**Kick-off: prep cart for a table-top gas griddle**

People who own a table-top gas griddle have nowhere good to stand it outdoors, and nowhere for the gas, the tools and the food. We want a wheeled prep cart for the patio: 10,000 a year, sold knocked down, mid-priced. Cost matters, but it mustn't feel flimsy.

**What goes on and in it**
- Two griddles, one at a time, up to 35 kg with food. Feet 32 mm across, under 60 °C, on centres of 620 x 284 or 432 x 348 mm. They mustn't slide off.
- A gas cylinder, closed in: 310 mm across, 455 high, domed ends, 200 foot ring, 190 collar, 17 kg full. One person changes it. It mustn't topple when the cart is rolled.
- At least 40 cm² of opening low down in the gas space's wall, and the same high up.
- A drawer that opens 250 mm, with a pull of 25 N when it holds 3 kg. Storage shelves for 4 kg each.
- A side surface for 8 kg, even at its edge. It puts away without tools, and a knock from below mustn't drop it.
- Places for knives, hanging tools, a bottle opener and a paper towel roll (280 long, 40 core).

**Size and handling**
- Griddle feet 650 to 850 mm above the ground.
- At most 1,350 mm long in use, not counting the towel roll; 1,050 put away; 650 deep, for garden gates.
- At most 30 kg empty.
- One person rolls it over paving with 10 mm edges. Any lifting takes at most 120 N when empty. Owners will leave the griddle on or the cylinder in, but not both.
- It stands out in the rain.
- The buyer assembles it with a screwdriver and spanners.

**Making it**

We have presses, brakes, saws, tube and wire benders, welding, machining and a coating line. Outside suppliers cover mouldings, rubber, castings, extrusions, timber, plating, sintered parts and hardware.

---

## What has to be carried

I size the top for 400 N, which is 100 N on each griddle foot, and the side surface for 90 N at its outer edge. A full cylinder adds 170 N. Two foot patterns mean eight seats, four of them in use at a time.

## Gas under the top, not beside it

A cylinder hung outside would add 310 mm to a cart that comes out at 1,185 mm, and 1,495 breaks the length limit. So it goes underneath, in the right bay behind a door. The left bay takes the drawer and open shelves. Two 50 mm legs, 267 mm on the left and 373 on the right make a top 740 mm wide. At 770 mm high, it puts the griddle's feet at 763.

The cylinder's ring drops through a 205 mm hole in the floor and stands on two rails 4 mm below. A hinged wire bail falls round the collar. Its cross bar stands 7 mm from the collar, 363 mm above the ring, so the cylinder can rock about 1 degree toward the wheels. Raised 6 degrees past upright, the bail leans on the centre panel and leaves both hands free.

The door turns 117 degrees. Between the open door and the cut-back door stop there are 320 mm for the 310 mm body. Beside the magnetic catches there are only 305, which the domed end passes.

Each side panel has ten slots of 58 x 8 mm low down and ten high up: 45 cm² a row. The right panel is the left one with a hose hole and one screw hole added, so most of the tooling is shared.

## Two big wheels and two feet

Four castors would need no lifting. But to climb a 10 mm edge, a 75 mm castor needs a push of 0.93 times its load, and a 200 mm wheel 0.48. Castors also need brakes under a hot griddle. I put two 200 mm wheels at the left and two TPU feet at the right, and the cart is pushed like a barrow.

The handle is 817 mm from the axle. With the centre of mass about 283 mm from the axle, the empty cart takes 260 x 283 / 817 = 90 N. A 400 N griddle adds 400 x 345 / 817 = 169 N, so the handle is sized for 260 N.

With everything loaded, about 340 N rests on each wheel, 21 mm outside the leg. In the 12 mm steel axle that is 340 x 21 / 170 = 42 MPa. The lock nuts tighten on shoulders, which leaves the polypropylene hubs 1 mm of end play.

## A thin top on rails

A 1.5 mm top would weigh about 2.7 kg more than a 0.8 mm one, and a 100 mm strip of it has a second moment of only 28 mm⁴. A folded rail, 24 x 20 x 0.6 mm, has 1,620 and weighs 0.14 kg. So the top is 0.8 mm DC01 with six rails. Four run under the seats, and the cups stand on them. Each foot acts 97 mm from the rail's end: 100 x 97 / 120 = 81 MPa, against a yield of at least 140.

The seats are polypropylene cups snapped into the sheet. Silicone pads fill the four that aren't in use, flush with their rims.

## Frames that travel flat

A fully welded body would ship as a box of air. I weld up two flat side frames, each with two S235 tubes of 50 x 50 x 0.8 mm and a 0.6 mm panel. The buyer joins them with the floor pan and two back panels. The top drops over 2 mm spigots in the legs. The screws of the handle and of the side shelf's brackets go into nuts in these spigots, so they also hold the top.

## A side shelf that drops back when knocked

A fixed shelf leaves the cart 1,185 mm long, over the 1,050 limit. A lift-off shelf is one more thing to store. Folding struts are unlatched with fingers under the load. Mine has two pins a side, 46 mm apart, in slotted 3 mm brackets. The upper pin hangs behind a hook and the lower one pushes toward the leg, so weight keeps both seated.

Lifted by its edge, the shelf tilts and the lower pin's bronze roller climbs a slant until the upper pin is over the hook. Pulled outward then, it swings down 95 degrees. Let go without that pull, it drops back.

With some tools on it, the shelf weighs about 25 N. As it is lifted it turns about a point 66 mm inboard of the pins, so its edge takes 25 x 218 / 382 = 14 N before friction. With 90 N at the edge, each pin sees (90 x 316 + 25 x 152) / 46 / 2 = 350 N. In a 2 mm bracket of S235 that would put about 200 MPa in the foot at the screw holes if its whole height shared the pull, against a yield of 235. The lower pin pushes, though, so perhaps only half of it pulls, at 400 MPa. A load at a corner hangs almost wholly on one side, whose pin then sees 90 x 316 / 46 + 25 x 152 / 46 / 2 = 660 N. So the brackets are of 3 mm S420MC, which yields at 420: 400 x 660 / 350 x (2/3)² = 335 MPa.

## A drawer on plastic strips

Ball slides would run easily, but they are costlier and dislike rain and grit. The stainless tray slides in two galvanised channels lined with polyethylene. With 3 kg in it the drawer weighs about 42 N. At 250 mm out its centre of mass is about 54 mm past the channels' mouth, with 170 mm still inside, so the bearing forces add up to 1.6 times the weight. In bare channels, at a friction of 0.4, that would be 27 N. A level pull at the lip presses the rear end up harder, and I estimate 39 N in all, 14 too many. So a 1 mm polyethylene strip lies on both flanges of each channel: at a friction of 0.2, that leaves at most 39 x 0.2 / 0.4 = 20 N. The channels are 2 mm taller for the strips.

## Dies, brakes and moulds for 10,000 a year

- **Sheet:** blanked in dies and folded on the brake, with inside radii of one thickness. Painted parts get 80 µm of powder after welding. The door, drawer front and tray are stainless 430.
- **Tube and wire:** the handle is drawn round bends of two diameters. The bail and towel holder are bent from 5 mm wire.
- **Mouldings:** hubs, caps, cups and feet have even walls and draft. The tyres are EPDM, cored from the back and stretched on.
- **Bought:** screws, rivet and clinch nuts, magnets, bushes, self-adhesive drawer strips, washers and clips. Thin sheet won't hold a tapped thread, hence the nuts.

The towel arm turns on a screw, braked by a disc spring. Without a roll it folds against the side, between the legs.

## From carton to patio

The factory welds, coats, sets the nuts, and fits cups, feet, tyres, the side shelf's brackets with their E-clips, and the strips in the drawer channels. The buyer then:
1. fits the drawer channels and catches;
2. joins the frames with the floor and back panels;
3. fits the axle and wheels;
4. fits the centre panel, bail, shelves and drawer;
5. drops on the top and screws on the handle, opener and side shelf;
6. hangs the door, its pin up into the top and a shoulder bolt from below;
7. fits the towel holder.

## Check against the brief

| Target | Verdict |
|---|---|
| Griddle feet 650 to 850 mm up | Met: 763 |
| Length 1,350 / 1,050, depth 650 mm | Met: 1,185 / about 935, 572 |
| 30 kg | Met: 26.6 |
| Both griddles, 35 kg, no sliding off | Met by the rail sum, with the feet 8 mm deep in their cups; a foot set down on a cup's rim is to be tested |
| Cylinder fits, one-person change | Met for domed ends; a straight-sided drum would touch the catches |
| Cylinder stays up when rolled | To be tested |
| Openings 40 cm² | Met: 45 low, 45 high |
| Drawer 250 mm | Met: 300 |
| Drawer pull 25 N with 3 kg | Met: at most 20 N at 250 mm |
| Shelves 4 kg | Met: at 50 N spread out, the widest sees under 60 MPa |
| Side surface 8 kg at its edge | Tipping met: it starts at about 207 N; with the load at a corner the brackets see 335 MPa of the 420 they bear, to be tested there |
| Puts away without tools, survives knocks | No tools needed; **knocks missed: one that also pulls outward can drop the shelf**; straight ones to be tested |
| Knives, tools, opener, towel roll | Places met: two 163 x 6 mm knife slots, two pegs, an opener and an arm for the 280 mm roll; **the blades hang bare under the shelf**, which needs a guard |
| Lift 120 N empty | Met: 90 |
| 10 mm edges, rain | To be tested |
| Screwdriver and spanners | Met for all screws and nuts, by cross recesses and hexagons; the E-clips on the side shelf's pins must go on in the factory |
| Mid price, not flimsy | Not costed, which must be done before release; the loaded frame's sway is still to be worked out |

One weak spot can't stay: the shelf has no latch, so a child who lifts its edge and pulls can drop what stands on it. A hand-released catch must hold the upper pins down. Still to be worked out are its place, how one person opens it while lifting the shelf, and how fingers stay clear of the fold.

A weak spot I keep: if the shelf's rollers run dry the lift may rise to about 24 N. Another stays open: the wheel caps hold by only 0.5 mm behind their lugs and may come off. They hold no wheel on, but the lugs and barbs must both be made deeper, as the barbs alone have only 0.1 mm of room to grow.

## Side shelf still to be redrawn

The model that follows doesn't have the catch or the knife guard yet, and that holds up the cart's release.

design.py (build123d, millimetres) builds the pieces and their assembly, and ends with product, the parts list, where each made piece names the folder of its shop programs. Its other words: bodies: what moves as one, the first standing still; joins: how the copies of a body hold; joints: a tree, each at 0 in the pose drawn; after: joints that move first; holds_by: the pair that keeps a setting, or hand, or load; flexible: thin and springy; stops: copies that meet at the end of a range; rolls: how it runs on the floor; order: each copy with the way it comes from, and how far; show: about six seconds of the product at work; set: formed after fitting; along: threaded on before the wire is fixed; carries: the load of its use; yearly: how many are made in a year; spec: the ratings, loads, sizes and flows of such a product; turn: leaves its place by turning. Part 1 of 2:

FILE: design.py
"""Prep cart for a portable griddle. The origin is on the floor under the middle of the top."""

from math import asin, copysign, degrees, radians, tan

from build123d import *


# Sheet: every bend has an inside radius of one thickness
PANEL_T, PAN_T, RUNNER_T, STRIP_T, PLATE_T = 0.6, 0.8, 1, 1.2, 2
FLANGE, HEM, LIP_SETBACK = 20, 6, 28
DRAFT = 1
WASHER, WAVE = 1.6, 0.5
PAINT = 0.2  # room for the powder on two faces
NUT_HEAD = 0.5 + PAINT  # what is screwed to a rivet nut lies on its head

# Body
WIDTH, DEPTH, HEIGHT = 740, 480, 770
EDGE, LEG, LEG_R, FLOOR, SKIRT, SKIRT_END = 48, 50, 2, 116, 48, 16
LEG_WALL, LIP, SKIRT_LIP = 0.8, 22, 15
END, BACK, FRONT = WIDTH / 2, DEPTH / 2, -DEPTH / 2
LEG_X, LEG_Y, LEG_TOP = END - LEG / 2, BACK - LEG / 2, HEIGHT - EDGE
BAY_X, BAY_Y = END - LEG, BACK - LEG  # inner faces of the legs
TOP_END, PAN_END = END + PAINT, BAY_X - NUT_HEAD  # the top goes over the spigots, bottom and back between the legs
SIDE_FLANGE, SIDE_BOTTOM = 10, 111
VENT, VENT_W, VENT_PITCH, VENTS, VENT_Z = 58, 8, 32, 10, (166, 672)
HOSE_D, HOSE_Z = 70, 538
GROMMET_LIP = 2
BACK_H, BACK_FLANGE, BACK_SCREW = (LEG_TOP - FLOOR) / 2, 28, (16, 50)
INNER_BACK = BACK - 30  # where shelves and centre panel end
POST_X, POST = -53, 21
REBATE, REBATE_LIP = 20, 6  # depth of the door stop behind the front, and its width between the catches
SPIGOT_W, SPIGOT_D, SPIGOT_Z = 47.8, 14, (676, 767)
RAIL_W, RAIL_H, DECK_RAIL_X = 24, 20, (-180, 125)

# Griddle seats
CUP_D, CUP_RIM, CUP_BORE = 43, 1, 34.6
CUP_HOLE, CUP_DEPTH, CUP_WALL, CUP_BEAD = 38, 8, 1.6, 0.3
CUP_BARB, CUP_BARB_W = 0.4, 3  # two barbs snap under the top
PAD_D = 35.5
OPEN_X, PADDED_X = (-310, 310), (-267, 165)
OPEN_CUPS = [(x, y) for x in OPEN_X for y in (-142, 142)]
PADDED_CUPS = [(x, y) for x in PADDED_X for y in (-174, 174)]

# Left bay
SHELF_W, SHELF_X = BAY_X + POST_X, (POST_X - BAY_X) / 2
SHELF_PITCH, SHELF_EDGE, SHELF_SCREW_Z = 185, 13, 11
SCREW_INSET = 12
PULL_TOP = LEG_TOP - 5
PULL_LIP, PULL_WALL, PULL_H, PULL_DEPTH = 26, 41, 65, 24
DRAWER_W, DRAWER_H = 262, 101
DRAWER_RETURN, DRAWER_TRAVEL = 15, 300
TRAY_L, TRAY_H, TRAY_Z, TRAY_GAP, TRAY_PLAY = 420, 70, 620, 9, 1.2
TRAY_W, TRAY_Y = SHELF_W - 2 * (NUT_HEAD + RUNNER_T + TRAY_GAP), FRONT + PULL_DEPTH
RUNNER_L, RUNNER_TAB, RUNNER_SCREW_Z, STOP_Z = INNER_BACK - TRAY_Y, 7.5, 20, 48
SLIDE_T = 1  # polyethylene strips on both flanges of each runner

# Right bay
DOOR_W, PIVOT_X, PIVOT_INSET = 345, 306, 9
DOOR_DEPTH, DOOR_SWING = 18, 117
STILE_X, STILE_TAB, STILE_NECK = -13, 7.5, 18
PIN_D, PIN_L, PIN_HEAD_D, PIN_HEAD = 6, 12, 10, 2
PIN_SEAT, PIN_HOLE = 6.2, 6.8
PIN_PROFILE = [(0, 0), (PIN_HEAD_D / 2, 0), (PIN_HEAD_D / 2, PIN_HEAD), (PIN_D / 2, PIN_HEAD),
               (PIN_D / 2, PIN_L - 0.6), (PIN_D / 2 - 0.4, PIN_L), (0, PIN_L)]
BOLT_D, BOLT_SHOULDER, BOLT_THREAD = 8, 8, 9  # the door's lower pivot, screwed in from below
BUSH_WALL, BUSH_FLANGE, BUSH_L, BUSH_PLAY = 1, 3, 2.5, 0.3
DOOR_BOTTOM = FLOOR + BUSH_FLANGE
CATCH_Z, CATCH_L, CATCH_PITCH, CATCH_EAR = (148, 600), 50, 40, 2
CYLINDER_X, CYLINDER_Y, CYLINDER_D, CYLINDER_SEAT = 145, -60, 310, 205  # a 9 kg gas cylinder with a foot ring of 200
CYLINDER_SINK, CYLINDER_RAILS, CYLINDER_RAIL_H = 4, 130, 25  # the ring stands on two rails under the floor
RIGHT_SHELF_Z, RIGHT_SHELF_SCREW_Y = 589, 162
RIGHT_SHELF_FRONT = CYLINDER_Y + CYLINDER_D / 2 + 1  # the bay stays open over the cylinder and its valve
BAIL_D, BAIL_W, BAIL_L, BAIL_R, BAIL_CORNER, BAIL_STUB = 5, 210, 290, 7.5, 40, 18  # falls round a collar of 190
BAIL_REACH, BAIL_Z, BAIL_EAR = 33, 475, 20  # its hinge, off the centre panel
BAIL_X, BAIL_LEAN = POST_X + PANEL_T + BAIL_REACH, degrees(asin((BAIL_REACH - BAIL_D / 2) / BAIL_L))
BAIL_BAR = 60  # from the hinge to the cross bar, which closes the bail behind the collar
COTTER_D, COTTER_PLAY, EAR_X = 1.6, 1, 16  # EAR_X: from each leg of the bail to the ear that takes its stub
COTTER_X = [EAR_X + s * (STRIP_T / 2 + COTTER_PLAY + COTTER_D / 2) for s in (-1, 1)]  # a cotter pin on either side of each ear

# Side shelf
WING, WING_GAP, WING_LIP = 330, 3, 8
CHEEK, CHEEK_FOOT, CHEEK_STEP, CHEEK_BOTTOM = 48, 24, 6, 694
HINGE_X, HINGE_Z, LOCK_Z = -END - 14, 706, 752  # the lower pins hinge, the upper ones hook in
LIFT, FOLD, SHELF_PLAY = 15, 95, 1
HOOK, HOOK_CREST, PRONG_W, CAM_RISE, CAM_ANGLE = 7, 6, 5, 12, 35
BRACKET_T, BRACKET_BOTTOM, BRACKET_ARM, BRACKET_FOOT, BRACKET_SCREW_Z = 3, 696, 27, 30, 742
PIN_MARGIN, PIN_PLATE_H, PIN_PLATE_FLANGE = 8, 36, 25
CLIP_GROOVE, CLIP_W, CLIP_T, CLIP_Z = 5, 0.75, 0.7, 8.3  # DIN 6799 on the lower pins
ROLLER_BORE, ROLLER_D, ROLLER_L = 6.2, 10, 4.2  # on the lower pins, between head and washer
BRACKET_Y = BACK - PAN_T - PLATE_T - PIN_HEAD - SHELF_PLAY
TRIM_X, TRIM_L, TRIM_W = -448, 365, 20
WING_RAIL_X = TRIM_X - RAIL_W
KNIFE_L, KNIFE_W, KNIFE_PITCH = 163, 6, 178
PEG_X, PEG_Z = (-625, -500), 745
PEG_D, PEG_L, PEG_HEAD_D, PEG_HEAD = 9, 13, 13, 3
PEG_THREAD = 12

# Handle, opener, towel holder
HANDLE_D, HANDLE_R, HANDLE_REACH, HANDLE_Z = 25, 50, 100, 733
HANDLE_WALL = 1.2
PLATE_H, PLATE_W, PLATE_PITCH = 70, 38, 50
LOWER_SCREW_Z, UPPER_SCREW_Z = HANDLE_Z - PLATE_PITCH / 2, HANDLE_Z + PLATE_PITCH / 2
OPENER_W, OPENER_H, OPENER_Z, OPENER_REACH, OPENER_EAR = 42, 66, 689, 36, 14
OPENER_ROOTS, OPENER_SCREWS = (-13, 16), (-22, 25)
OPENER_WINDOW = (32, 20)  # takes a 32 crown cap
TOWEL_D, TOWEL_GAP, TOWEL_L, TOWEL_TIP, TOWEL_RISE = 5, 16, 297, 25, 35  # takes a 280 roll with a 40 core
TIE_D, TIE_X = 3, 123
TOWEL_Z, TOWEL_POSE = 499, 16
TOWEL_X, TOWEL_OFFSET = 356, 14  # the hinge behind the leg
KNUCKLE, KNUCKLE_WALL, KNUCKLE_L = 10, 1.5, 62
DISC, DISC_FREE, DISC_FITTED = (7.2, 14, 0.8), 1.1, 0.9  # DIN 2093 A14, which brakes the arm with about 1 Nm
SUPPORT_X, SUPPORT_W, SUPPORT_D, SUPPORT_SCREW_X, SUPPORT_PITCH = 350, 32, 22, 10, 46
SUPPORT_H = KNUCKLE_L + DISC_FITTED + 2 * (WASHER + PLATE_T)

# Wheels and feet
WHEEL_D, TYRE_W, TYRE_R = 200, 36, 7
GROOVES, GROOVE, GROOVE_PITCH = 4, 2, 5
CORES, CORE_D, CORE_R, CORE_L = 36, 9, 88, 30  # holes in the back of the tyre
HUB_D, HUB_DISH, BOSS_D = 160, 9, 62
HUB_RIBS, RIB_T, RIB_END = 10, 1.6, 68
HUB_WALL, TYRE_STRETCH, HUB_RIDGE, RECESS_D = 2.6, 2, 1, 41
HUB_L, HUB_BORE, HUB_PLAY, RECESS = 23, 12.3, 0.5, 15
HUB_MID = TYRE_W / 2
LUGS, LUG, LUG_ANGLE, PRY_NOTCH = 5, 0.8, 20, (6, 1.2)  # the cap snaps under the lugs
CAP_D, CAP_DOME = 45, 7
CAP_WALL, CAP_SKIRT, CAP_LATCH, CAP_BARB, CAP_SLITS, CAP_SLIT = 1.6, 12.5, 9, 0.6, 8, 2
AXLE_D, AXLE_HOLE, AXLE_THREAD, AXLE_STUB = 12, 12.5, 10, 16
AXLE_FLATS, AXLE_FLAT_L = 10, 12  # a spanner holds the axle here while its lock nuts are turned
THRUST_WASHER, AXLE_WASHER, LEFT_LEG_BOTTOM = 2.5, 2, FLOOR - SKIRT
HUB_Y = BACK + THRUST_WASHER + HUB_PLAY
AXLE_SHOULDER = HUB_Y + HUB_L + HUB_PLAY  # the nuts tighten on the shoulders, and leave the wheels their play
AXLE_L = 2 * (AXLE_SHOULDER + AXLE_STUB)
FOOT_H, FOOT_BASE, FOOT_R = 40, 74, 11
FOOT_FLARE, FOOT_NOTCH = (4, 17), (8, 2)
FOOT_WALL, FOOT_SEAT, FOOT_DRAIN = 2, 17, 8
FOOT_BARB, FOOT_BARB_W, FOOT_BARB_Z, FOOT_HOLE = 0.7, 4, 26, 8  # two barbs snap into holes in the leg

# Fasteners
CLEAR = {4: 4.5, 6: 6.6}
WIDE = {4: 5, 6: 7.5}  # where bends or welds lie between the holes
RIVET_NUT = {4: (6, 7), 6: (9, 11)}  # body diameter and length as set
CLINCH_HOLE = 8.75  # takes a self-clinching nut M6
CROSS_M6 = 6  # width of the cross recess

SIDES = (-1, 1)
LEGS = {"Front left leg": (-1, -1), "Rear left leg": (-1, 1), "Front right leg": (1, -1), "Rear right leg": (1, 1)}


def seat(point, way):
    """The place of a screw: on the face that takes its thread, with z toward the head."""
    return Plane(point, z_dir=way).location


def spread(places, seats):
    return [place * s for place in places for s in seats]


def lifted(seats, height):
    return [s * Pos(0, 0, height) for s in seats]


SIDE_PLACES = [Rot(0, 0, turn) * Pos(BAY_X + SIDE_FLANGE, 0, 0) for turn in (180, 0)]
BACK_PLACES = [Pos(0, BACK, FLOOR + BACK_H * i) * Rot(-90, 0, 0) for i in (0.5, 1.5)]
SHELF_PLACES = [Pos(SHELF_X, 0, FLOOR + SHELF_PITCH * i) for i in (1, 2)]
RUNNER_PLACES = [Pos(x, TRAY_Y + RUNNER_L / 2, TRAY_Z) * Rot(0, 0, turn) for x, turn in ((NUT_HEAD - BAY_X, 0), (POST_X - NUT_HEAD, 180))]
SLIDE_PLACES = [place * Pos(0, 0, z) for place in RUNNER_PLACES for z in (-SLIDE_T, TRAY_H + TRAY_PLAY)]  # under and over the tray
CATCH_PLACES = [Pos(POST_X + POST + SCREW_INSET, FRONT + REBATE - NUT_HEAD, z) * Rot(90, 0, 0) for z in CATCH_Z]
PLATE_PLACES = [Pos(TOP_END, s * LEG_Y, HANDLE_Z) * Rot(0, 90, 0) for s in SIDES]
WHEEL_PLACES = [Pos(-LEG_X, s * HUB_Y, WHEEL_D / 2) * Rot(-90 * s, 0, 0) for s in SIDES]
RIGHT_SHELF_W = BAY_X + SIDE_FLANGE - POST_X - 2 * (PANEL_T + NUT_HEAD)
RIGHT_SHELF_PLACE = Pos((POST_X + BAY_X + SIDE_FLANGE) / 2, 0, RIGHT_SHELF_Z)
SPIGOT_PLACES = [Pos(x * (END - LEG_WALL), y * LEG_Y, 0) * Rot(0, 0, 90 - 90 * x) for x, y in LEGS.values()]
RAIL_PLACES = [
    *[Pos(x, 0, HEIGHT + CUP_RIM - CUP_DEPTH - CUP_WALL) for x in PADDED_X + OPEN_X],  # under the cups
    *[Pos(x, 0, HEIGHT - PAN_T) for x in (*DECK_RAIL_X, WING_RAIL_X)]]  # under the worktop, and beside the knife slot
CYLINDER_RAIL_PLACES = [Pos(CYLINDER_X + s * CYLINDER_RAILS / 2, 0, FLOOR - CYLINDER_SINK) for s in SIDES]
HOSE_SEAT = seat((0, 0, HOSE_Z), (1, 0, 0))
TRAY_PLACE = Pos(SHELF_X, TRAY_Y, TRAY_Z)
DOOR_PLACE = Pos(PIVOT_X, FRONT + PIVOT_INSET, 0)
OPENER_PLACE = Pos(-LEG_X, FRONT - NUT_HEAD, OPENER_Z)
SUPPORT_PLACE = Pos(SUPPORT_X, NUT_HEAD - BAY_Y, TOWEL_Z)
TOWEL_PIVOT = SUPPORT_PLACE * Pos(TOWEL_X - SUPPORT_X, TOWEL_OFFSET, 0)
TOWEL_PLACE = TOWEL_PIVOT * Rot(0, 0, TOWEL_POSE) * Rot(90, 0, 0)
BAIL_HINGE = Pos(BAIL_X, CYLINDER_Y, BAIL_Z) * Rot(0, 0, 90)
BAIL_PLACE = BAIL_HINGE * Rot(90, 0, 0)

# Screw holes of the pieces, about their own origins
BACK_HOLES = [seat((s * BAY_X, v * (BACK_H / 2 - BACK_SCREW[1]), -BACK_SCREW[0]), (-s, 0, 0)) for s in SIDES for v in SIDES]
SHELF_HOLES = [seat((s * SHELF_W / 2, y, SHELF_SCREW_Z), (-s, 0, 0)) for s in SIDES for y in (FRONT + 15, INNER_BACK - SCREW_INSET)]
RUNNER_HOLES = [seat((-NUT_HEAD, s * (RUNNER_L / 2 - SCREW_INSET), RUNNER_SCREW_Z), (1, 0, 0)) for s in SIDES]
RIGHT_SHELF_HOLES = [seat((s * RIGHT_SHELF_W / 2, y, SHELF_SCREW_Z), (s, 0, 0))
                     for s, y in ((-1, RIGHT_SHELF_FRONT + SCREW_INSET), (-1, RIGHT_SHELF_SCREW_Y), (1, RIGHT_SHELF_SCREW_Y))]
STOP_HOLES = [seat((s * TRAY_W / 2, RUNNER_T + 2 + DRAWER_TRAVEL, STOP_Z), (s, 0, 0)) for s in SIDES]
CATCH_HOLES = [Pos(0, s * CATCH_PITCH / 2, -NUT_HEAD) for s in SIDES]
PLATE_HOLES = [Pos(s * PLATE_PITCH / 2, 0, 0) for s in SIDES]
OPENER_HOLES = [seat((0, NUT_HEAD, z), (0, -1, 0)) for z in OPENER_SCREWS]
SUPPORT_HOLES = [seat((SUPPORT_SCREW_X, -NUT_HEAD, s * SUPPORT_PITCH / 2), (0, 1, 0)) for s in SIDES]
PIVOT_HOLES = [Pos(0, 0, z) for z in (DOOR_BOTTOM, PULL_TOP)]

# The same in the cart
BOTTOM_SEATS = [seat((s * BAY_X, v * LEG_Y, FLOOR - SKIRT / 2), (-s, 0, 0)) for s in SIDES for v in SIDES]
CENTRE_SEATS = [seat((POST_X + SCREW_INSET, s * (BAY_Y - LEG), FLOOR), (0, 0, 1)) for s in SIDES]
BRACKET_SEATS = [seat((-TOP_END, s * LEG_Y, z), (-1, 0, 0)) for s in SIDES for z in (LOWER_SCREW_Z, BRACKET_SCREW_Z)]
PEG_SEATS = [seat((x, FRONT, PEG_Z), (0, -1, 0)) for x in PEG_X]
BACK_SEATS = spread(BACK_PLACES, BACK_HOLES)
HANDLE_SEATS = spread(PLATE_PLACES, PLATE_HOLES)
OPENER_SEATS = spread([OPENER_PLACE], OPENER_HOLES)
SHELF_SEATS = spread(SHELF_PLACES, SHELF_HOLES)
RUNNER_SEATS = spread(RUNNER_PLACES, RUNNER_HOLES)
RIGHT_SHELF_SEATS = spread([RIGHT_SHELF_PLACE], RIGHT_SHELF_HOLES)
CATCH_SEATS = spread(CATCH_PLACES, CATCH_HOLES)
SUPPORT_SEATS = spread([SUPPORT_PLACE], SUPPORT_HOLES)
STOP_SEATS = spread([TRAY_PLACE], STOP_HOLES)
LEFT_BAY_SEATS = SHELF_SEATS + RUNNER_SEATS
CENTRE_NUT_SEATS = [s for s in LEFT_BAY_SEATS if s.position.X > SHELF_X] + CATCH_SEATS
CORNER_SEATS = BRACKET_SEATS + HANDLE_SEATS  # two at each leg: one through the leg, one through the top


def leg_at(s):
    return next(name for name, (x, y) in LEGS.items() if x * s.position.X > 0 and y * s.position.Y > 0)


def held(seats, host=None):
    """Each seat with the copy that its rivet nut is set in: the nearest leg, if none is named."""
    return [(s, host or f"{leg_at(s)}-1") for s in seats]


NUT_KINDS = {"Rivet nut M4": 4, "Rivet nut M6": 6}
NUTS = {
    "Rivet nut M4": held([s for s in LEFT_BAY_SEATS if s.position.X < SHELF_X] + SUPPORT_SEATS) + held(CENTRE_NUT_SEATS, "Centre panel-1")
    + held(RIGHT_SHELF_SEATS, "Right shelf-1") + held(STOP_SEATS, "Drawer tray-1"),
    "Rivet nut M6": held(BOTTOM_SEATS + BACK_SEATS + OPENER_SEATS) + held(CENTRE_SEATS, "Bottom-1"),
}
SPIGOT_NUTS = [s * Rot(180, 0, 0) for s in lifted(CORNER_SEATS, -PAINT - LEG_WALL - PLATE_T)]  # clinched from inside, so the web stays flat

# Bent stock: its start, its heading, and runs of (straight, angle to the left, radius)
HANDLE_RUN = HANDLE_REACH - HANDLE_R
HANDLE_PATH = (0, -LEG_Y), (1, 0), [(HANDLE_RUN, 90, HANDLE_R), (2 * (LEG_Y - HANDLE_R), 90, HANDLE_R), (HANDLE_RUN, 0, 0)]
TOWEL_R, TOWEL_EXTRA = TOWEL_GAP / 2, TOWEL_GAP * tan(radians(TOWEL_RISE / 2))
TOWEL_PATH = (KNUCKLE / 2, TOWEL_R), (1, 0), [
    (TOWEL_L, TOWEL_RISE, TOWEL_R), (TOWEL_TIP, -180, TOWEL_R), (TOWEL_TIP + TOWEL_EXTRA, -TOWEL_RISE, TOWEL_R), (TOWEL_L + TOWEL_EXTRA, 0, 0)]
BAIL_LEG = BAIL_L - BAIL_CORNER - BAIL_R
BAIL_PATH = (BAIL_W / 2 + BAIL_R + BAIL_STUB, 0), (-1, 0), [
    (BAIL_STUB, 90, BAIL_R), (BAIL_LEG, -90, BAIL_CORNER), (BAIL_W - 2 * BAIL_CORNER, -90, BAIL_CORNER), (BAIL_LEG, -90, BAIL_R), (BAIL_STUB, 0, 0)]
COTTER_SPOTS = [Pos(s * BAIL_W / 2 + x, 0, 0) for s in SIDES for x in COTTER_X]


def leg_place(name):
    return Pos(LEGS[name][0] * LEG_X, LEGS[name][1] * LEG_Y, 0)


def leg_bottom(name):
    return LEFT_LEG_BOTTOM if LEGS[name][0] < 0 else FOOT_SEAT


def leg_holes(name):
    """Place and diameter of each hole through a wall of this leg, about the leg's own axis."""
    holes = [(s, RIVET_NUT[NUT_KINDS[nut]][0]) for nut in NUTS for s, host in NUTS[nut] if host == f"{name}-1"]
    holes += [(s, WIDE[6]) for s in CORNER_SEATS if leg_at(s) == name and s.position.Z < LEG_TOP]
    holes = [(leg_place(name).inverse() * s, d) for s, d in holes]
    if LEGS[name][0] < 0:
        holes += [(seat((0, s * LEG / 2, WHEEL_D / 2), (0, s, 0)), AXLE_HOLE) for s in SIDES]
    else:
        holes += [(seat((s * LEG / 2, 0, FOOT_BARB_Z + 3), (s, 0, 0)), FOOT_HOLE) for s in SIDES]
    return holes

# Features that the pieces share; each works on the part being built
def fold(plane, points, t, start, end):
    """Sheet folded along points, with the metal on their left, from start to end along the plane's normal."""
    corners = [Vector(p) for p in points]
    ways = [(b - a).normalized() for a, b in zip(corners, corners[1:])]
    stations = [(corners[0], ways[0])]  # where the straights and bends meet
    for corner, into, out in zip(corners[1:], ways, ways[1:]):
        setback = lean(2 * t if into.cross(out).Z > 0 else t, into.get_angle(out) / 2)
        stations += [(corner - into * setback, into), (corner + out * setback, out)]
    stations.append((corners[-1], ways[-1]))
    behind = [(point + way.rotate(Axis.Z, 90) * t, way) for point, way in stations]
    with BuildSketch(plane.offset(start)) as section:
        with BuildLine():
            for side in (stations, behind):
                for (a, into), (b, out) in zip(side, side[1:]):
                    if into != out:
                        TangentArc(a, b, tangent=into)
                    elif a != b:  # the two corners of a hem have no straight between them
                        Line(a, b)
            for i in (0, -1):
                Line(stations[i][0], behind[i][0])
        make_face()
    extrude(section.sketch, end - start, dir=plane.z_dir)


def hem(u, v, t):
    """The end of a section whose face runs down to (u, v) and turns up again on its +u side."""
    return [(u, v), (u + 4 * t, v), (u + 4 * t, v + HEM)]


def channel(width, top, *end):
    """Outside of a section that is open downward; end: the points of its -u flange."""
    half = [(-width / 2, top), *end]
    return [(-u, v) for u, v in reversed(half)] + half


def pan(length, width, top, depth, t, lip=0):
    """Four flanges turned down; front and back may have return lips, which end short of the corners."""
    front, low = -width / 2, top - depth
    fold(Plane.YZ, channel(width, top, (front, low), *[(front + lip, low)] * bool(lip)), t, 2 * t - length / 2, length / 2 - 2 * t)
    if lip:
        with Locations(*[(s * length / 2, 0, low) for s in SIDES]):
            Box(2 * LIP_SETBACK, width, 4 * t, mode=Mode.SUBTRACT)
    fold(Plane.XZ, channel(length, top, (-length / 2, low)), t, 2 * t + front, -front - 2 * t)

def pierce(seats, d):
    with Locations(*seats):
        Cylinder(d / 2, 3 * PLATE_T, mode=Mode.SUBTRACT)


def turned(points):
    """A profile of (radius, z) revolved about z; a third number rounds that corner."""
    with BuildSketch(Plane.XZ) as profile:
        Polygon(*[p[:2] for p in points], align=None)
        for *corner, radius in (p for p in points if len(p) == 3):
            fillet(profile.vertices().sort_by_distance(corner)[0], radius)
    revolve(profile.sketch, Axis.Z)


def bent(path, d, wall=0):
    """Wire or tube bent in the xy plane."""
    start, heading, runs = path
    point, way = Vector(start), Vector(heading)
    with BuildSketch(Plane(point, z_dir=way)) as section:
        Circle(d / 2)
        if wall:
            Circle(d / 2 - wall, mode=Mode.SUBTRACT)
    with BuildLine() as line:
        for straight, angle, radius in runs:
            point = Line(point, point + way * straight) @ 1
            if angle:
                arc = JernArc(point, way, radius, angle)
                point, way = arc @ 1, arc % 1
    sweep(section.sketch, line.wire())


def lean(height, angle=DRAFT):
    return height * tan(radians(angle))


def pull_section(face, bottom):
    """Door and drawer front from the bottom edge up: face, finger recess and the hemmed lip over it."""
    back, t = face + PULL_DEPTH, PANEL_T
    return [(face + t, bottom + t), (face + t, PULL_TOP - PULL_H), (back, PULL_TOP - PULL_WALL),
            (back, PULL_TOP), (face, PULL_TOP), *hem(face, PULL_TOP - PULL_LIP, t)]


# Frame
def make_leg(name):
    with BuildPart() as leg:
        with BuildSketch(Plane.XY.offset(leg_bottom(name))):
            RectangleRounded(LEG, LEG, LEG_R)
            RectangleRounded(LEG - 2 * LEG_WALL, LEG - 2 * LEG_WALL, LEG_R - LEG_WALL, mode=Mode.SUBTRACT)
        extrude(amount=LEG_TOP - leg_bottom(name))
        for place, d in leg_holes(name):
            pierce([place], d)
    return leg.part


def make_spigot():  # ties the top to a leg and takes the screws of the handle or of a shelf bracket
    half = SPIGOT_W / 2
    with BuildPart() as spigot:
        fold(Plane.XY, [(-SPIGOT_D, -half), (0, -half), (0, half), (-SPIGOT_D, half)], PLATE_T, *SPIGOT_Z)
        pierce([seat((0, 0, z), (1, 0, 0)) for z in (LOWER_SCREW_Z, BRACKET_SCREW_Z, UPPER_SCREW_Z)], CLINCH_HOLE)
    return spigot.part


def make_cross_rail(t=PANEL_T, height=RAIL_H):
    side, end = RAIL_W / 2, BACK - PAN_T
    with BuildPart() as rail:
        fold(Plane.XZ, channel(RAIL_W, 0, (-side, -height)), t, 2 * t - end, end - 2 * t)
        for s in SIDES:  # each flange ends in two welding tabs
            fold(Plane.XY, [(s * t, -s * end), (s * side, -s * end), (s * side, s * end), (s * t, s * end)], t, -height, -4 * t)
    return rail.part


def make_cylinder_rail():
    return make_cross_rail(RUNNER_T, CYLINDER_RAIL_H)


def make_left_panel():
    with BuildPart() as panel:
        fold(Plane.XY, [(-SIDE_FLANGE, -BAY_Y), (0, -BAY_Y), (0, BAY_Y), (-SIDE_FLANGE, BAY_Y)], PANEL_T, SIDE_BOTTOM, LEG_TOP)
        with BuildSketch(Plane.YZ):
            with Locations(*[(0, z) for z in VENT_Z]), GridLocations(VENT_PITCH, 0, VENTS, 1):
                SlotOverall(VENT, VENT_W, rotation=90)
        extrude(amount=-PANEL_T, mode=Mode.SUBTRACT)
    return panel.part


def make_right_panel():
    with BuildPart() as panel:
        add(make_left_panel())
        pierce([HOSE_SEAT], HOSE_D)
        pierce(spread([SIDE_PLACES[1].inverse()], RIGHT_SHELF_SEATS[2:]), WIDE[4])
    return panel.part


def make_top():
    t = PAN_T
    with BuildPart() as top:
        pan(2 * TOP_END, DEPTH, HEIGHT, EDGE, t, LIP)
        with Locations(*[(0, s * (BACK - t / 2), HEIGHT - EDGE / 2) for s in SIDES]):
            Box(2 * TOP_END, t, EDGE - 4 * t)  # front and back cover the corners, which stay unwelded
        pierce([Pos(x, y, HEIGHT) for x, y in OPEN_CUPS + PADDED_CUPS], CUP_HOLE)
        pierce([DOOR_PLACE * Pos(0, 0, LEG_TOP)], PIN_D + 2 * BUSH_WALL)
        pierce([s for s in CORNER_SEATS if s.position.Z > LEG_TOP], WIDE[6])
    return top.part


def make_bottom():
    with BuildPart() as bottom:
        pan(2 * PAN_END, DEPTH, FLOOR, SKIRT, PAN_T, SKIRT_LIP)
        with BuildSketch(Plane.YZ.offset(-BAY_X)):  # between the legs the end flanges are low
            with Locations((0, FLOOR - SKIRT_END - SKIRT / 2)):
                RectangleRounded(2 * BAY_Y, SKIRT, 5)
        extrude(amount=2 * BAY_X, mode=Mode.SUBTRACT)
        pierce([Pos(CYLINDER_X, CYLINDER_Y, FLOOR)], CYLINDER_SEAT)
        pierce([DOOR_PLACE * Pos(0, 0, FLOOR)], BOLT_D + 2 * BUSH_WALL)
        pierce(BOTTOM_SEATS, WIDE[6])
        pierce(CENTRE_SEATS, RIVET_NUT[6][0])
    return bottom.part


def make_back_panel():
    with BuildPart() as panel:
        pan(2 * PAN_END, BACK_H - 1, 0, BACK_FLANGE, PANEL_T)
        pierce(BACK_HOLES, WIDE[6])
    return panel.part


def make_centre_panel():
    t, post = PANEL_T, POST_X + POST
    span, foot, head = INNER_BACK - 5, FLOOR + NUT_HEAD, HEIGHT - PAN_T - t
    with BuildPart() as panel:
        fold(Plane.XY, [(post, INNER_BACK), (POST_X, INNER_BACK), (POST_X, FRONT), (post, FRONT),
                        (post, FRONT + REBATE), (post + POST, FRONT + REBATE)], t, FLOOR, LEG_TOP)
        with Locations((post - 2 * t, FRONT + REBATE - t, PULL_TOP - PULL_H)):
            Box(2 * POST, POST, 2 * PULL_H, align=Align.MIN, mode=Mode.SUBTRACT)  # the door stop ends under the pull
        with Locations((post + REBATE_LIP + POST / 2, FRONT + REBATE, sum(CATCH_Z) / 2)):
            Box(POST, POST, CATCH_Z[1] - CATCH_Z[0] - CATCH_L - 4, mode=Mode.SUBTRACT)  # lets a gas cylinder of 310 pass
        with Locations((POST_X, 0, foot)):
            Box(4 * t, 2 * (span + 2 * t), 8 * t, mode=Mode.SUBTRACT)  # reliefs beside the foot flange
        # The foot flange is screwed to the floor, the head flange props the top
        fold(Plane.XZ, [(POST_X - FLANGE, head), (POST_X, head), (POST_X, foot), (POST_X + 2 * SCREW_INSET, foot)], t, -span, span)
        pierce(CENTRE_SEATS, WIDE[6])
        pierce(RIGHT_SHELF_SEATS[:2], WIDE[4])
        pierce(CENTRE_NUT_SEATS, RIVET_NUT[4][0])
    return panel.part


def shelf_pan(width, front, back):
    """Sides and back turned up, the front turned down and hemmed."""
    t, half = PANEL_T, width / 2
    fold(Plane.YZ, [(back - t, FLANGE), (back - t, 0), (front, 0), *hem(front, -SHELF_EDGE, t)], t, 2 * t - half, half - 2 * t)
    fold(Plane.XZ, [(-half, FLANGE), (-half, -t), (half, -t), (half, FLANGE)], t, 2 * t - back, -front - 2 * t)


def make_left_shelf():
    with BuildPart() as shelf:
        shelf_pan(SHELF_W - 2 * NUT_HEAD, FRONT + 1, INNER_BACK)
        pierce(SHELF_HOLES, WIDE[4])
    return shelf.part


def make_right_shelf():  # its back bears on the flange of the right panel
    with BuildPart() as shelf:
        shelf_pan(RIGHT_SHELF_W, RIGHT_SHELF_FRONT, BAY_Y - PANEL_T - PAINT)
        pierce(RIGHT_SHELF_HOLES, RIVET_NUT[4][0])
    return shelf.part


def make_cup():
    body, floor, under = CUP_HOLE / 2 - 0.2, CUP_RIM - CUP_DEPTH, -PAN_T - 0.4
    bore, barb = CUP_BORE / 2, CUP_HOLE / 2 + CUP_BARB
    with BuildPart() as cup:
        turned([(0, floor), (bore - lean(CUP_DEPTH), floor, CUP_WALL / 2), (bore, CUP_RIM - 3), (bore - CUP_BEAD, CUP_RIM - 1.5), (bore, CUP_RIM),
                (CUP_D / 2 - lean(CUP_RIM), CUP_RIM), (CUP_D / 2, 0), (body, 0),
                (body, under - 3), (body - lean(CUP_DEPTH), floor - CUP_WALL, 1.5 * CUP_WALL), (0, floor - CUP_WALL)])
        with BuildSketch(Plane.YZ):  # the wall goes oval as the barbs pass the sheet
            root = 2 * body - barb
            Polygon((root, under + 0.3), (root, under - 5.7), (barb, under - 0.3), align=None)
            mirror(about=Plane.YZ)
        extrude(amount=CUP_BARB_W / 2, both=True)
    return cup.part


def make_pad():
    with BuildPart() as pad:
        with BuildSketch():
            Circle(PAD_D / 2)
        extrude(amount=CUP_DEPTH)
    return pad.part


# Drawer and door
def make_drawer_runner():
    t, top = RUNNER_T, TRAY_H + TRAY_PLAY
    low, high = -SLIDE_T - t, top + SLIDE_T + t
    with BuildPart() as runner:
        fold(Plane.XZ, [(FLANGE, high), (0, high), (0, low), (FLANGE, low)], t, 2 * t - RUNNER_L / 2, RUNNER_L / 2 - 2 * t)
        # The end tabs stop the drawer front going in and the stop screws coming out
        fold(Plane.XY, [(RUNNER_TAB, RUNNER_L / 2), (0, RUNNER_L / 2), (0, -RUNNER_L / 2), (RUNNER_TAB, -RUNNER_L / 2)], t, 4, top - 6)
        pierce(RUNNER_HOLES, WIDE[4])
    return runner.part


def make_drawer_tray():  # the rims and the back wall are hemmed
    t, half, top = PANEL_T, TRAY_W / 2, TRAY_H
    rim = half + TRAY_GAP - TRAY_PLAY - t
    side = [(half, 0), (half, top - t), (rim, top - t), (rim, top - 3 * t), (rim - HEM + 3 * t, top - 3 * t)]
    back = [(TRAY_L, 0), (TRAY_L, top - t), (TRAY_L + 2 * t, top - t), (TRAY_L + 2 * t, top - HEM)]
    with BuildPart() as tray:
        fold(Plane.XZ, [(-x, z) for x, z in reversed(side)] + side, t, 2 * t - TRAY_L, -2 * t)
        fold(Plane.YZ, [(0, PULL_TOP - TRAY_Z - 6), (0, 0), *back], t, 2 * t - half, half - 2 * t)
        pierce(STOP_HOLES, RIVET_NUT[4][0])
    return tray.part


def make_drawer_front():
    bottom = PULL_TOP - DRAWER_H
    with BuildPart() as front:
        back_lip = [(PULL_DEPTH - PANEL_T, bottom + DRAWER_RETURN), (PULL_DEPTH - PANEL_T, bottom + PANEL_T)]
        fold(Plane.YZ, back_lip + pull_section(0, bottom), PANEL_T, -DRAWER_W / 2, DRAWER_W / 2)
    return front.part


def make_door():
    t, face, right = PANEL_T, -PIVOT_INSET, PIVOT_INSET
    left, back = right - DOOR_W, face + DOOR_DEPTH
    with BuildPart() as door:
        fold(Plane.YZ, [(back, DOOR_BOTTOM + t), *pull_section(face, DOOR_BOTTOM)], t, left + 2 * t, right - 2 * t)
        fold(Plane.XY, [(left, back), (left, face), (right, face), (right, back)], t, DOOR_BOTTOM + 2 * t, PULL_TOP - PULL_H - 2)
        pierce(PIVOT_HOLES[:1], BOLT_D + 1)
        pierce(PIVOT_HOLES[1:], PIN_HEAD_D + 1)
    return door.part


def make_door_stile():  # carries both pivots, and steps back round the pull
    t, face = PLATE_T, -PIVOT_INSET
    front, back, neck = face + 2 * PANEL_T, face + DOOR_DEPTH, face + PULL_DEPTH
    low, high, knee = DOOR_BOTTOM + PANEL_T, PULL_TOP + t, PULL_TOP - PULL_H - t - PIN_HEAD
    with BuildPart() as stile:
        fold(Plane.XZ, [(STILE_TAB, high), (STILE_X, high), (STILE_X, low), (STILE_TAB, low)], t, -neck - STILE_NECK, -front)
        with BuildSketch(Plane.YZ.offset(STILE_X)):
            Polygon((front, knee), (neck, knee + PULL_DEPTH), (neck, high), (front, high), align=None)
        extrude(amount=2.5 * t, mode=Mode.SUBTRACT)
        with BuildSketch(Plane.YZ):
            Polygon((back, low), (neck + STILE_NECK, low), (neck + STILE_NECK, knee), (back, knee - PULL_H), align=None)
        extrude(amount=-STILE_X, both=True, mode=Mode.SUBTRACT)
        pierce(PIVOT_HOLES, PIN_SEAT)
    return stile.part


def make_pivot_pin():
    with BuildPart() as pin:
        turned(PIN_PROFILE)
    return pin.part


def make_hinge_pin():
    with BuildPart() as pin:
        add(make_pivot_pin())
        with BuildSketch(Plane.XY.offset(CLIP_Z)):
            Circle(PIN_D)
            Circle(CLIP_GROOVE / 2, mode=Mode.SUBTRACT)
        extrude(amount=CLIP_W, mode=Mode.SUBTRACT)
    return pin.part


def make_hinge_roller():  # its pores hold oil
    return make_washer(ROLLER_BORE, ROLLER_D, ROLLER_L)


def make_retainer():
    with BuildPart() as bail:
        bent(BAIL_PATH, BAIL_D)
        pierce(COTTER_SPOTS, COTTER_D)
    return bail.part


def make_retainer_bar():
    with BuildPart() as bar:
        Cylinder(BAIL_D / 2, BAIL_W - BAIL_D)
    return bar.part


def make_retainer_bracket():
    t = STRIP_T
    half, tip = (BAIL_W + t) / 2, BAIL_EAR / 2 - 2
    left, right = EAR_X - half, EAR_X + half
    with BuildPart() as bracket:
        fold(Plane.XY, [(right, -tip), (right, BAIL_REACH), (left, BAIL_REACH), (left, -tip)], t, -BAIL_EAR / 2, BAIL_EAR / 2)
        fillet(bracket.edges().filter_by(Axis.X).group_by(Axis.Y)[0], tip - 2)
        pierce([seat((x, 0, 0), (1, 0, 0)) for x in (left, right)], BAIL_D + COTTER_PLAY)
    return bracket.part


# Side shelf
def make_side_shelf():
    t, root, tip = PAN_T, -END - WING_GAP, -END - WING
    with BuildPart() as shelf:
        fold(Plane.YZ, channel(DEPTH, HEIGHT, *hem(FRONT, LEG_TOP, t)), t, tip + 2 * t, root - 2 * t)
        with Locations((-END, 0, LEG_TOP)):
            Box(2 * CHEEK + 4 * t, DEPTH, 3 * HEM, mode=Mode.SUBTRACT)  # the hems, where the hands lift it, end before the cheeks
        fold(Plane.XZ, [(root, HEIGHT - WING_LIP), (root, HEIGHT), (tip, HEIGHT), (tip, LEG_TOP)], t, 2 * t - BACK, BACK - 2 * t)
        with BuildSketch(Plane.XZ.offset(BACK), Plane.XZ.offset(t - BACK)) as cheeks:
            Polygon((tip, HEIGHT - 2 * t), (tip, LEG_TOP + 2 * t), (-END - CHEEK, LEG_TOP + 2 * t), (-END - CHEEK, LEG_TOP - CHEEK_STEP),
                    (-END - CHEEK_FOOT, CHEEK_BOTTOM), (root, CHEEK_BOTTOM), (root, HEIGHT - 2 * t), align=None)
            fillet(cheeks.vertices().group_by(Axis.Y)[0].sort_by(Axis.X)[-1], root - HINGE_X - 1)  # clears the leg as it swings
        extrude(amount=t, dir=(0, 1, 0))
        with BuildSketch(Plane.XY.offset(HEIGHT)):
            with Locations((TRIM_X, 0)), GridLocations(0, KNIFE_PITCH, 1, 2):
                SlotOverall(KNIFE_L + 1, KNIFE_W + 1, rotation=90)
        extrude(amount=-t, mode=Mode.SUBTRACT)
        pierce(PEG_SEATS, CLEAR[6])
    return shelf.part


def make_rear_pin_plate():  # stiffens the cheek, and leads a push from the side into the rail
    t, cheek, rail = PLATE_T, BACK - PAN_T, WING_RAIL_X + RAIL_W / 2
    root, low, top = HINGE_X + PIN_MARGIN, HINGE_Z - PIN_MARGIN, HEIGHT - 3
    with BuildPart() as plate:
        fold(Plane.XY, [(root, cheek), (rail, cheek), (rail, cheek - PIN_PLATE_FLANGE)], t, top - PIN_PLATE_H, top)
        with BuildSketch(Plane.XZ.offset(-cheek)):
            Polygon((root, top), (-END - CHEEK, top - PIN_PLATE_H), (HINGE_X - PIN_MARGIN, low), (root, low), align=None)
        extrude(amount=t)
    return plate.part


def make_front_pin_plate():
    with BuildPart() as plate:
        add(make_rear_pin_plate())
        mirror(about=Plane.XZ, mode=Mode.REPLACE)
    return plate.part

def make_rear_bracket():
    """Lifted by its edge, the shelf tilts: the upper pin slides up the prong, the lower one rolls up the slant of its window. Pulled
    outward then, it folds; let go, it drops back. Swung up, its upper pin climbs the nose, meets the prong and drops in."""
    t, play, nose = BRACKET_T, (PIN_HOLE - PIN_D) / 2, HINGE_X - BRACKET_ARM
    hinge, lock = HINGE_X - play, HINGE_X + play  # the shelf lies level on the loaded flanks
    hook, top, prong = LOCK_Z + HOOK, LOCK_Z + LIFT, lock + PIN_HOLE / 2 + PRONG_W
    ramp, chin = BRACKET_ARM - HOOK_CREST, -END - CHEEK_FOOT - nose  # both at 45 degrees
    with BuildSketch(Plane.XZ) as window:
        Polygon((hinge, HINGE_Z), (hinge, HINGE_Z + CAM_RISE), (hinge - lean(CAM_RISE, CAM_ANGLE), HINGE_Z + CAM_RISE), align=None)
        offset(amount=ROLLER_D / 2 + play)
        with Locations((hinge, HINGE_Z + LIFT / 2)):
            SlotCenterToCenter(LIFT, ROLLER_D + 2 * play, rotation=90)  # guides it when it is lifted straight
    with BuildPart() as bracket:
        fold(Plane.XY, [(-TOP_END, BRACKET_Y - BRACKET_FOOT), (-TOP_END, BRACKET_Y), (nose, BRACKET_Y)], t, BRACKET_BOTTOM, top)
        with BuildSketch(Plane.XZ) as outline:
            Polygon((-END, BRACKET_BOTTOM), (-END, hook), (prong, hook), (prong, top), (lock, top), (lock, hook), (nose + ramp, hook),
                    (nose, hook - ramp), (nose, BRACKET_BOTTOM + chin), (nose + chin, BRACKET_BOTTOM), align=None)
            fillet(outline.vertices().sort_by(Axis.X)[:4], 4)
            with Locations((lock, LOCK_Z + LIFT)):
                SlotCenterToCenter(2 * LIFT, PIN_HOLE, rotation=90, mode=Mode.SUBTRACT)
        extrude(amount=-BACK, mode=Mode.INTERSECT)
        extrude(window.sketch, -BACK, mode=Mode.SUBTRACT)
        fillet(bracket.edges().filter_by(Axis.X).group_by(Axis.Y)[0], 5)
        pierce(lifted(BRACKET_SEATS[2:], BRACKET_T / 2), WIDE[6])
    return bracket.part


def make_front_bracket():
    with BuildPart() as bracket:
        add(make_rear_bracket())
        mirror(about=Plane.XZ, mode=Mode.REPLACE)
    return bracket.part

def make_knife_trim():
    with BuildPart() as trim:
        with BuildSketch():
            SlotOverall(TRIM_L, TRIM_W, rotation=90)
            with GridLocations(0, KNIFE_PITCH, 1, 2):
                SlotOverall(KNIFE_L, KNIFE_W, rotation=90, mode=Mode.SUBTRACT)
        extrude(amount=PANEL_T)
    return trim.part


def peg_profile(shank):
    top, r = PEG_L + PEG_HEAD, PEG_HEAD_D / 2
    return [(0, -PEG_THREAD), (shank / 2, -PEG_THREAD), (shank / 2, 0), (PEG_D / 2, 0), (PEG_D / 2, PEG_L),
            (r, PEG_L), (r, top - 1.5), (r - 1, top - 0.6), (r - 3, top), (0, top)]


def cross(size):
    """Outline of a cross recess."""
    arm = [(size / 2, -size / 10), (size / 2, size / 10), (size / 10, size / 10)]
    return [tuple(Vector(p).rotate(Axis.Z, 90 * i))[:2] for i in range(4) for p in arm]


def make_peg():
    with BuildPart() as peg:
        turned(peg_profile(6))
        with BuildSketch(Plane.XY.offset(PEG_L + PEG_HEAD)):
            Polygon(*cross(CROSS_M6), align=None)
        extrude(amount=-PEG_HEAD, mode=Mode.SUBTRACT)
    return peg.part


# Handle, opener, towel holder
def make_handle():
    with BuildPart() as handle:
        bent(HANDLE_PATH, HANDLE_D, HANDLE_WALL)
    return handle.part


def make_handle_plate():
    with BuildPart() as plate:
        with BuildSketch():
            SlotOverall(PLATE_H, PLATE_W)
        extrude(amount=PLATE_T)
        pierce(PLATE_HOLES, WIDE[6])
        pierce([Pos()], 3)  # vents the tube for welding
    return plate.part


def make_opener():
    (low, high), half, tip = OPENER_ROOTS, OPENER_H / 2, -1
    with BuildPart() as opener:
        fold(Plane.YZ, [(0, -half), (0, low), (-OPENER_REACH, tip), (0, high), (0, half)], STRIP_T, -OPENER_W / 2, OPENER_W / 2)
        with BuildSketch(Plane.XZ):
            with BuildLine():
                upper = SagittaArc((-OPENER_W / 2, half - OPENER_EAR), (OPENER_W / 2, half - OPENER_EAR), OPENER_EAR)
                lower = mirror(upper, Plane.XZ)
                Line(upper @ 0, lower.vertices().sort_by(Axis.X)[0])
                Line(upper @ 1, lower.vertices().sort_by(Axis.X)[-1])
            make_face()
        extrude(amount=2 * OPENER_REACH, mode=Mode.INTERSECT)
        with Locations(Plane((0, -OPENER_REACH / 2 + 1, (low + tip) / 2), x_dir=(1, 0, 0), z_dir=(0, tip - low, OPENER_REACH))):
            Box(*OPENER_WINDOW, 4 * STRIP_T, mode=Mode.SUBTRACT)
        pierce(OPENER_HOLES, CLEAR[6])
    return opener.part


def make_towel_holder():
    with BuildPart() as holder:
        bent(TOWEL_PATH, TOWEL_D)
    return holder.part


def make_towel_tie():
    with BuildPart() as tie:
        Cylinder(TIE_D / 2, TOWEL_GAP - TOWEL_D)
    return tie.part


def make_towel_knuckle():
    with BuildPart() as knuckle:
        Box(KNUCKLE, KNUCKLE, KNUCKLE_L)
        Box(KNUCKLE - 2 * KNUCKLE_WALL, KNUCKLE - 2 * KNUCKLE_WALL, KNUCKLE_L, mode=Mode.SUBTRACT)
    return knuckle.part


def make_towel_support():
    low = -KNUCKLE_L / 2 - WASHER - PLATE_T
    high = low + SUPPORT_H
    with BuildPart() as support:
        fold(Plane.YZ, [(SUPPORT_D, high), (0, high), (0, low), (SUPPORT_D, low)], PLATE_T, -SUPPORT_W / 2, SUPPORT_W / 2)
        fillet(support.edges().filter_by(Axis.Z).group_by(Axis.Y)[-1], 8)
        pierce(SUPPORT_HOLES, CLEAR[4])
        pierce([Pos(TOWEL_X - SUPPORT_X, TOWEL_OFFSET, z) for z in (low, high)], CLEAR[6])
    return support.part


# Wheels and feet
def rim_profile():
    """The tyre's seat, from back to face: drafted both ways from a ridge that bites into the tyre."""
    r, root = HUB_D / 2, HUB_D / 2 + lean(TYRE_W / 2)
    half = [(r, TYRE_W / 2), (root, 2 * HUB_RIDGE), (root + HUB_RIDGE, HUB_RIDGE)]
    return [(x, HUB_MID - z) for x, z in half] + [(x, HUB_MID + z) for x, z in reversed(half)]


def lug_windows():
    """The holes in the floor of the hub's recess through which the mould forms the undersides of the lugs"""
    r, low, high = RECESS_D / 2, TYRE_W - RECESS - 2 * HUB_WALL, TYRE_W - CAP_LATCH
    with BuildSketch(Plane.XZ) as window:
        Polygon((r - 4, low), (r + lean(high - low), low), (r, high), (r - 3, high), align=None)
    return PolarLocations(0, LUGS, start_angle=-LUG_ANGLE / 2) * revolve(window.sketch, Axis.Z, LUG_ANGLE)


def make_hub():
    w, r, face = HUB_WALL, HUB_D / 2, TYRE_W
    boss, recess, bore, dish = BOSS_D / 2, RECESS_D / 2, HUB_BORE / 2, face - HUB_DISH
    latch, well, floor, sleeve = face - CAP_LATCH, face - RECESS, face - RECESS - w, bore + w
    land = TYRE_W - HUB_L  # the bore runs on a plain land that is centred under the tread
    with BuildSketch(Plane.XZ) as face_rib:
        Polygon((boss - 1, dish - 1), (boss + 2, dish - 1), (RIB_END, face - 3), (RIB_END, face - 1.6), (boss - 1, face - 3), align=None)
    with BuildSketch(Plane.XZ) as back_rib:
        Polygon((bore + w / 2, 1), (r - w / 2, 8), (r - w / 2, face - w / 2), (boss - 1, dish - w / 2), (boss - 1, face - w / 2),
                (recess + w / 2, face - w / 2), (recess + w / 2, floor + w / 2), (bore + w / 2, floor + w / 2), align=None)
    with BuildSketch(Plane.YZ) as back_taper:
        root, tip = RIB_T / 2, RIB_T / 2 - lean(face, DRAFT / 2)
        Polygon((-root, face), (-tip, 0), (tip, 0), (root, face), align=None)
    with BuildSketch(Plane.YZ) as face_taper:
        with Locations((0, dish - 1)):
            Trapezoid(RIB_T, HUB_DISH, 90 - DRAFT, align=(Align.CENTER, Align.MIN))
    with BuildSketch(Plane.XZ) as lug_section:
        Polygon((recess - LUG, latch), (recess + LUG, latch), (recess, latch + 4), (recess - LUG, latch + 1), align=None)
    ribs = [extrude(rib.sketch, RIB_T, both=True) & extrude(taper.sketch, r) for rib, taper in ((face_rib, face_taper), (back_rib, back_taper))]
    lug, windows = revolve(lug_section.sketch, Axis.Z, LUG_ANGLE), lug_windows()
    with BuildPart() as hub:
        turned(rim_profile() + [
            (r - w, face), (boss + 1, dish, 1), (boss, face, 1), (recess, face), (recess - lean(RECESS), well), (sleeve + lean(HUB_L - well), well, 1),
            (sleeve, HUB_L), (bore, HUB_L), (bore, land), (bore + lean(land, DRAFT / 2), 0), (sleeve, 0), (sleeve + lean(floor), floor, 1),
            (recess + w - lean(face - floor), floor), (recess + w, face - w, 1), (boss - w, face - w, 1), (boss - w + 1, dish - w),
            (r - w - lean(TYRE_W / 3), face - w, 0.5), (r - w + lean(TYRE_W * 2 / 3), 0)])
        with PolarLocations(0, HUB_RIBS, start_angle=180 / HUB_RIBS):
            add(ribs)
        with PolarLocations(0, LUGS, start_angle=-LUG_ANGLE / 2):
            add(lug)
        add(windows, mode=Mode.SUBTRACT)
        with Locations((0, -CAP_D / 2, face)):
            Box(PRY_NOTCH[0], PRY_NOTCH[0], 2 * PRY_NOTCH[1], mode=Mode.SUBTRACT)  # a screwdriver lifts the cap here
    return hub.part


def make_tyre():
    r, bore = WHEEL_D / 2, HUB_D / 2 - TYRE_STRETCH
    with BuildPart() as tyre:
        with BuildSketch(Plane.XZ) as section:
            Polygon((r, 0), (r, TYRE_W), (bore, TYRE_W), (bore, 0), align=None)
            fillet(section.vertices().group_by(Axis.X)[-1], TYRE_R)
            with Locations((r, HUB_MID)), GridLocations(0, GROOVE_PITCH, 1, GROOVES):
                Circle(GROOVE / 2, mode=Mode.SUBTRACT)
        revolve(axis=Axis.Z)
        with PolarLocations(CORE_R, CORES):
            Cone(CORE_D / 2, CORE_D / 2 - lean(CORE_L), CORE_L, align=(Align.CENTER, Align.CENTER, Align.MIN), mode=Mode.SUBTRACT)
    return tyre.part


def make_wheel_cap(slit=True):
    r, skirt, w = CAP_D / 2, RECESS_D / 2 - LUG - 0.1, CAP_WALL
    with BuildPart() as cap:
        with BuildSketch(Plane.XZ):
            with BuildLine():
                outside = TangentArc((0, CAP_DOME), (r, 1), tangent=(1, 0))
                inside = TangentArc((0, CAP_DOME - w), (skirt - w, 1), tangent=(1, 0))
                Polyline(outside @ 1, (r, 0), (skirt, 0), (skirt, -CAP_LATCH), (skirt + CAP_BARB, -CAP_LATCH - CAP_BARB),
                         (skirt - 0.3, -CAP_SKIRT), (skirt - w + lean(CAP_SKIRT), -CAP_SKIRT), inside @ 1)
                Line(inside @ 0, outside @ 0)
            make_face()
        revolve(axis=Axis.Z)
        if slit:  # the skirt is split into fingers
            with BuildSketch(*[Plane.XZ.rotated((0, 0, (i + 0.5) * 360 / CAP_SLITS)) for i in range(CAP_SLITS // 2)]):
                with Locations((0, -CAP_SKIRT)):
                    Trapezoid(CAP_SLIT, CAP_SKIRT - 1, 90 - DRAFT, align=(Align.CENTER, Align.MIN))
            extrude(amount=r, both=True, mode=Mode.SUBTRACT)
    return cap.part


def make_axle():
    with BuildPart() as axle:
        Cylinder(AXLE_THREAD / 2, AXLE_L)
        chamfer(axle.edges().filter_by(GeomType.CIRCLE), 1)
        Cylinder(AXLE_D / 2, 2 * AXLE_SHOULDER)
        with GridLocations(0, AXLE_FLATS + AXLE_D, 1, 2):
            Box(AXLE_D, AXLE_D, AXLE_FLAT_L, mode=Mode.SUBTRACT)
    return axle.part


def barb_windows():
    """The holes in the foot's floor through which the mould forms the undersides of the barbs"""
    wall, low = LEG / 2 + 0.2, FOOT_SEAT - FOOT_WALL - 1
    with BuildPart() as windows:
        with BuildSketch(Plane.XZ):
            Polygon((wall - 4, low), (wall + lean(FOOT_BARB_Z - low), low), (wall, FOOT_BARB_Z), (wall - 3, FOOT_BARB_Z), align=None)
            mirror(about=Plane.YZ)
        extrude(amount=FOOT_BARB_W / 2, both=True)
    return windows.solids()


def make_foot():
    w, (toe, neck) = FOOT_WALL, FOOT_FLARE
    collar, floor = LEG + 2 * w, FOOT_SEAT - w
    outside = [(0, FOOT_BASE - 2 * lean(toe), FOOT_R), (toe, FOOT_BASE, FOOT_R), (neck, collar, LEG_R + w), (FOOT_H, collar - 2 * lean(FOOT_H - neck), LEG_R + w)]
    hollow = [(0, FOOT_BASE - 2 * w, FOOT_R - w), (toe - 1, FOOT_BASE - 2 * w - 2 * lean(toe), FOOT_R - w), (floor, collar - w, LEG_R + 1)]
    socket = [(FOOT_SEAT, LEG + 0.1, LEG_R), (FOOT_H, LEG + 0.6, LEG_R)]
    with BuildPart() as foot:
        for rows, mode in ((outside, Mode.ADD), (hollow, Mode.SUBTRACT), (socket, Mode.SUBTRACT)):
            for z, size, radius in rows:
                with BuildSketch(Plane.XY.offset(z)):
                    RectangleRounded(size, size, radius)
            loft(ruled=True, mode=mode)
        with BuildSketch(Plane.XZ):
            Trapezoid(*FOOT_NOTCH, 60, align=(Align.CENTER, Align.MIN))
        extrude(amount=FOOT_BASE, mode=Mode.SUBTRACT)
        Hole(FOOT_DRAIN / 2)  # rain leaves by this hole and the notch
        with BuildSketch(Plane.XZ):
            wall, tip = LEG / 2 + w / 4, LEG / 2 - FOOT_BARB
            Polygon((tip, FOOT_BARB_Z), (wall, FOOT_BARB_Z), (wall, FOOT_BARB_Z + 6), (tip, FOOT_BARB_Z + 0.5), align=None)
            mirror(about=Plane.YZ)
        extrude(amount=FOOT_BARB_W / 2, both=True)
        add(barb_windows(), mode=Mode.SUBTRACT)
    return foot.part
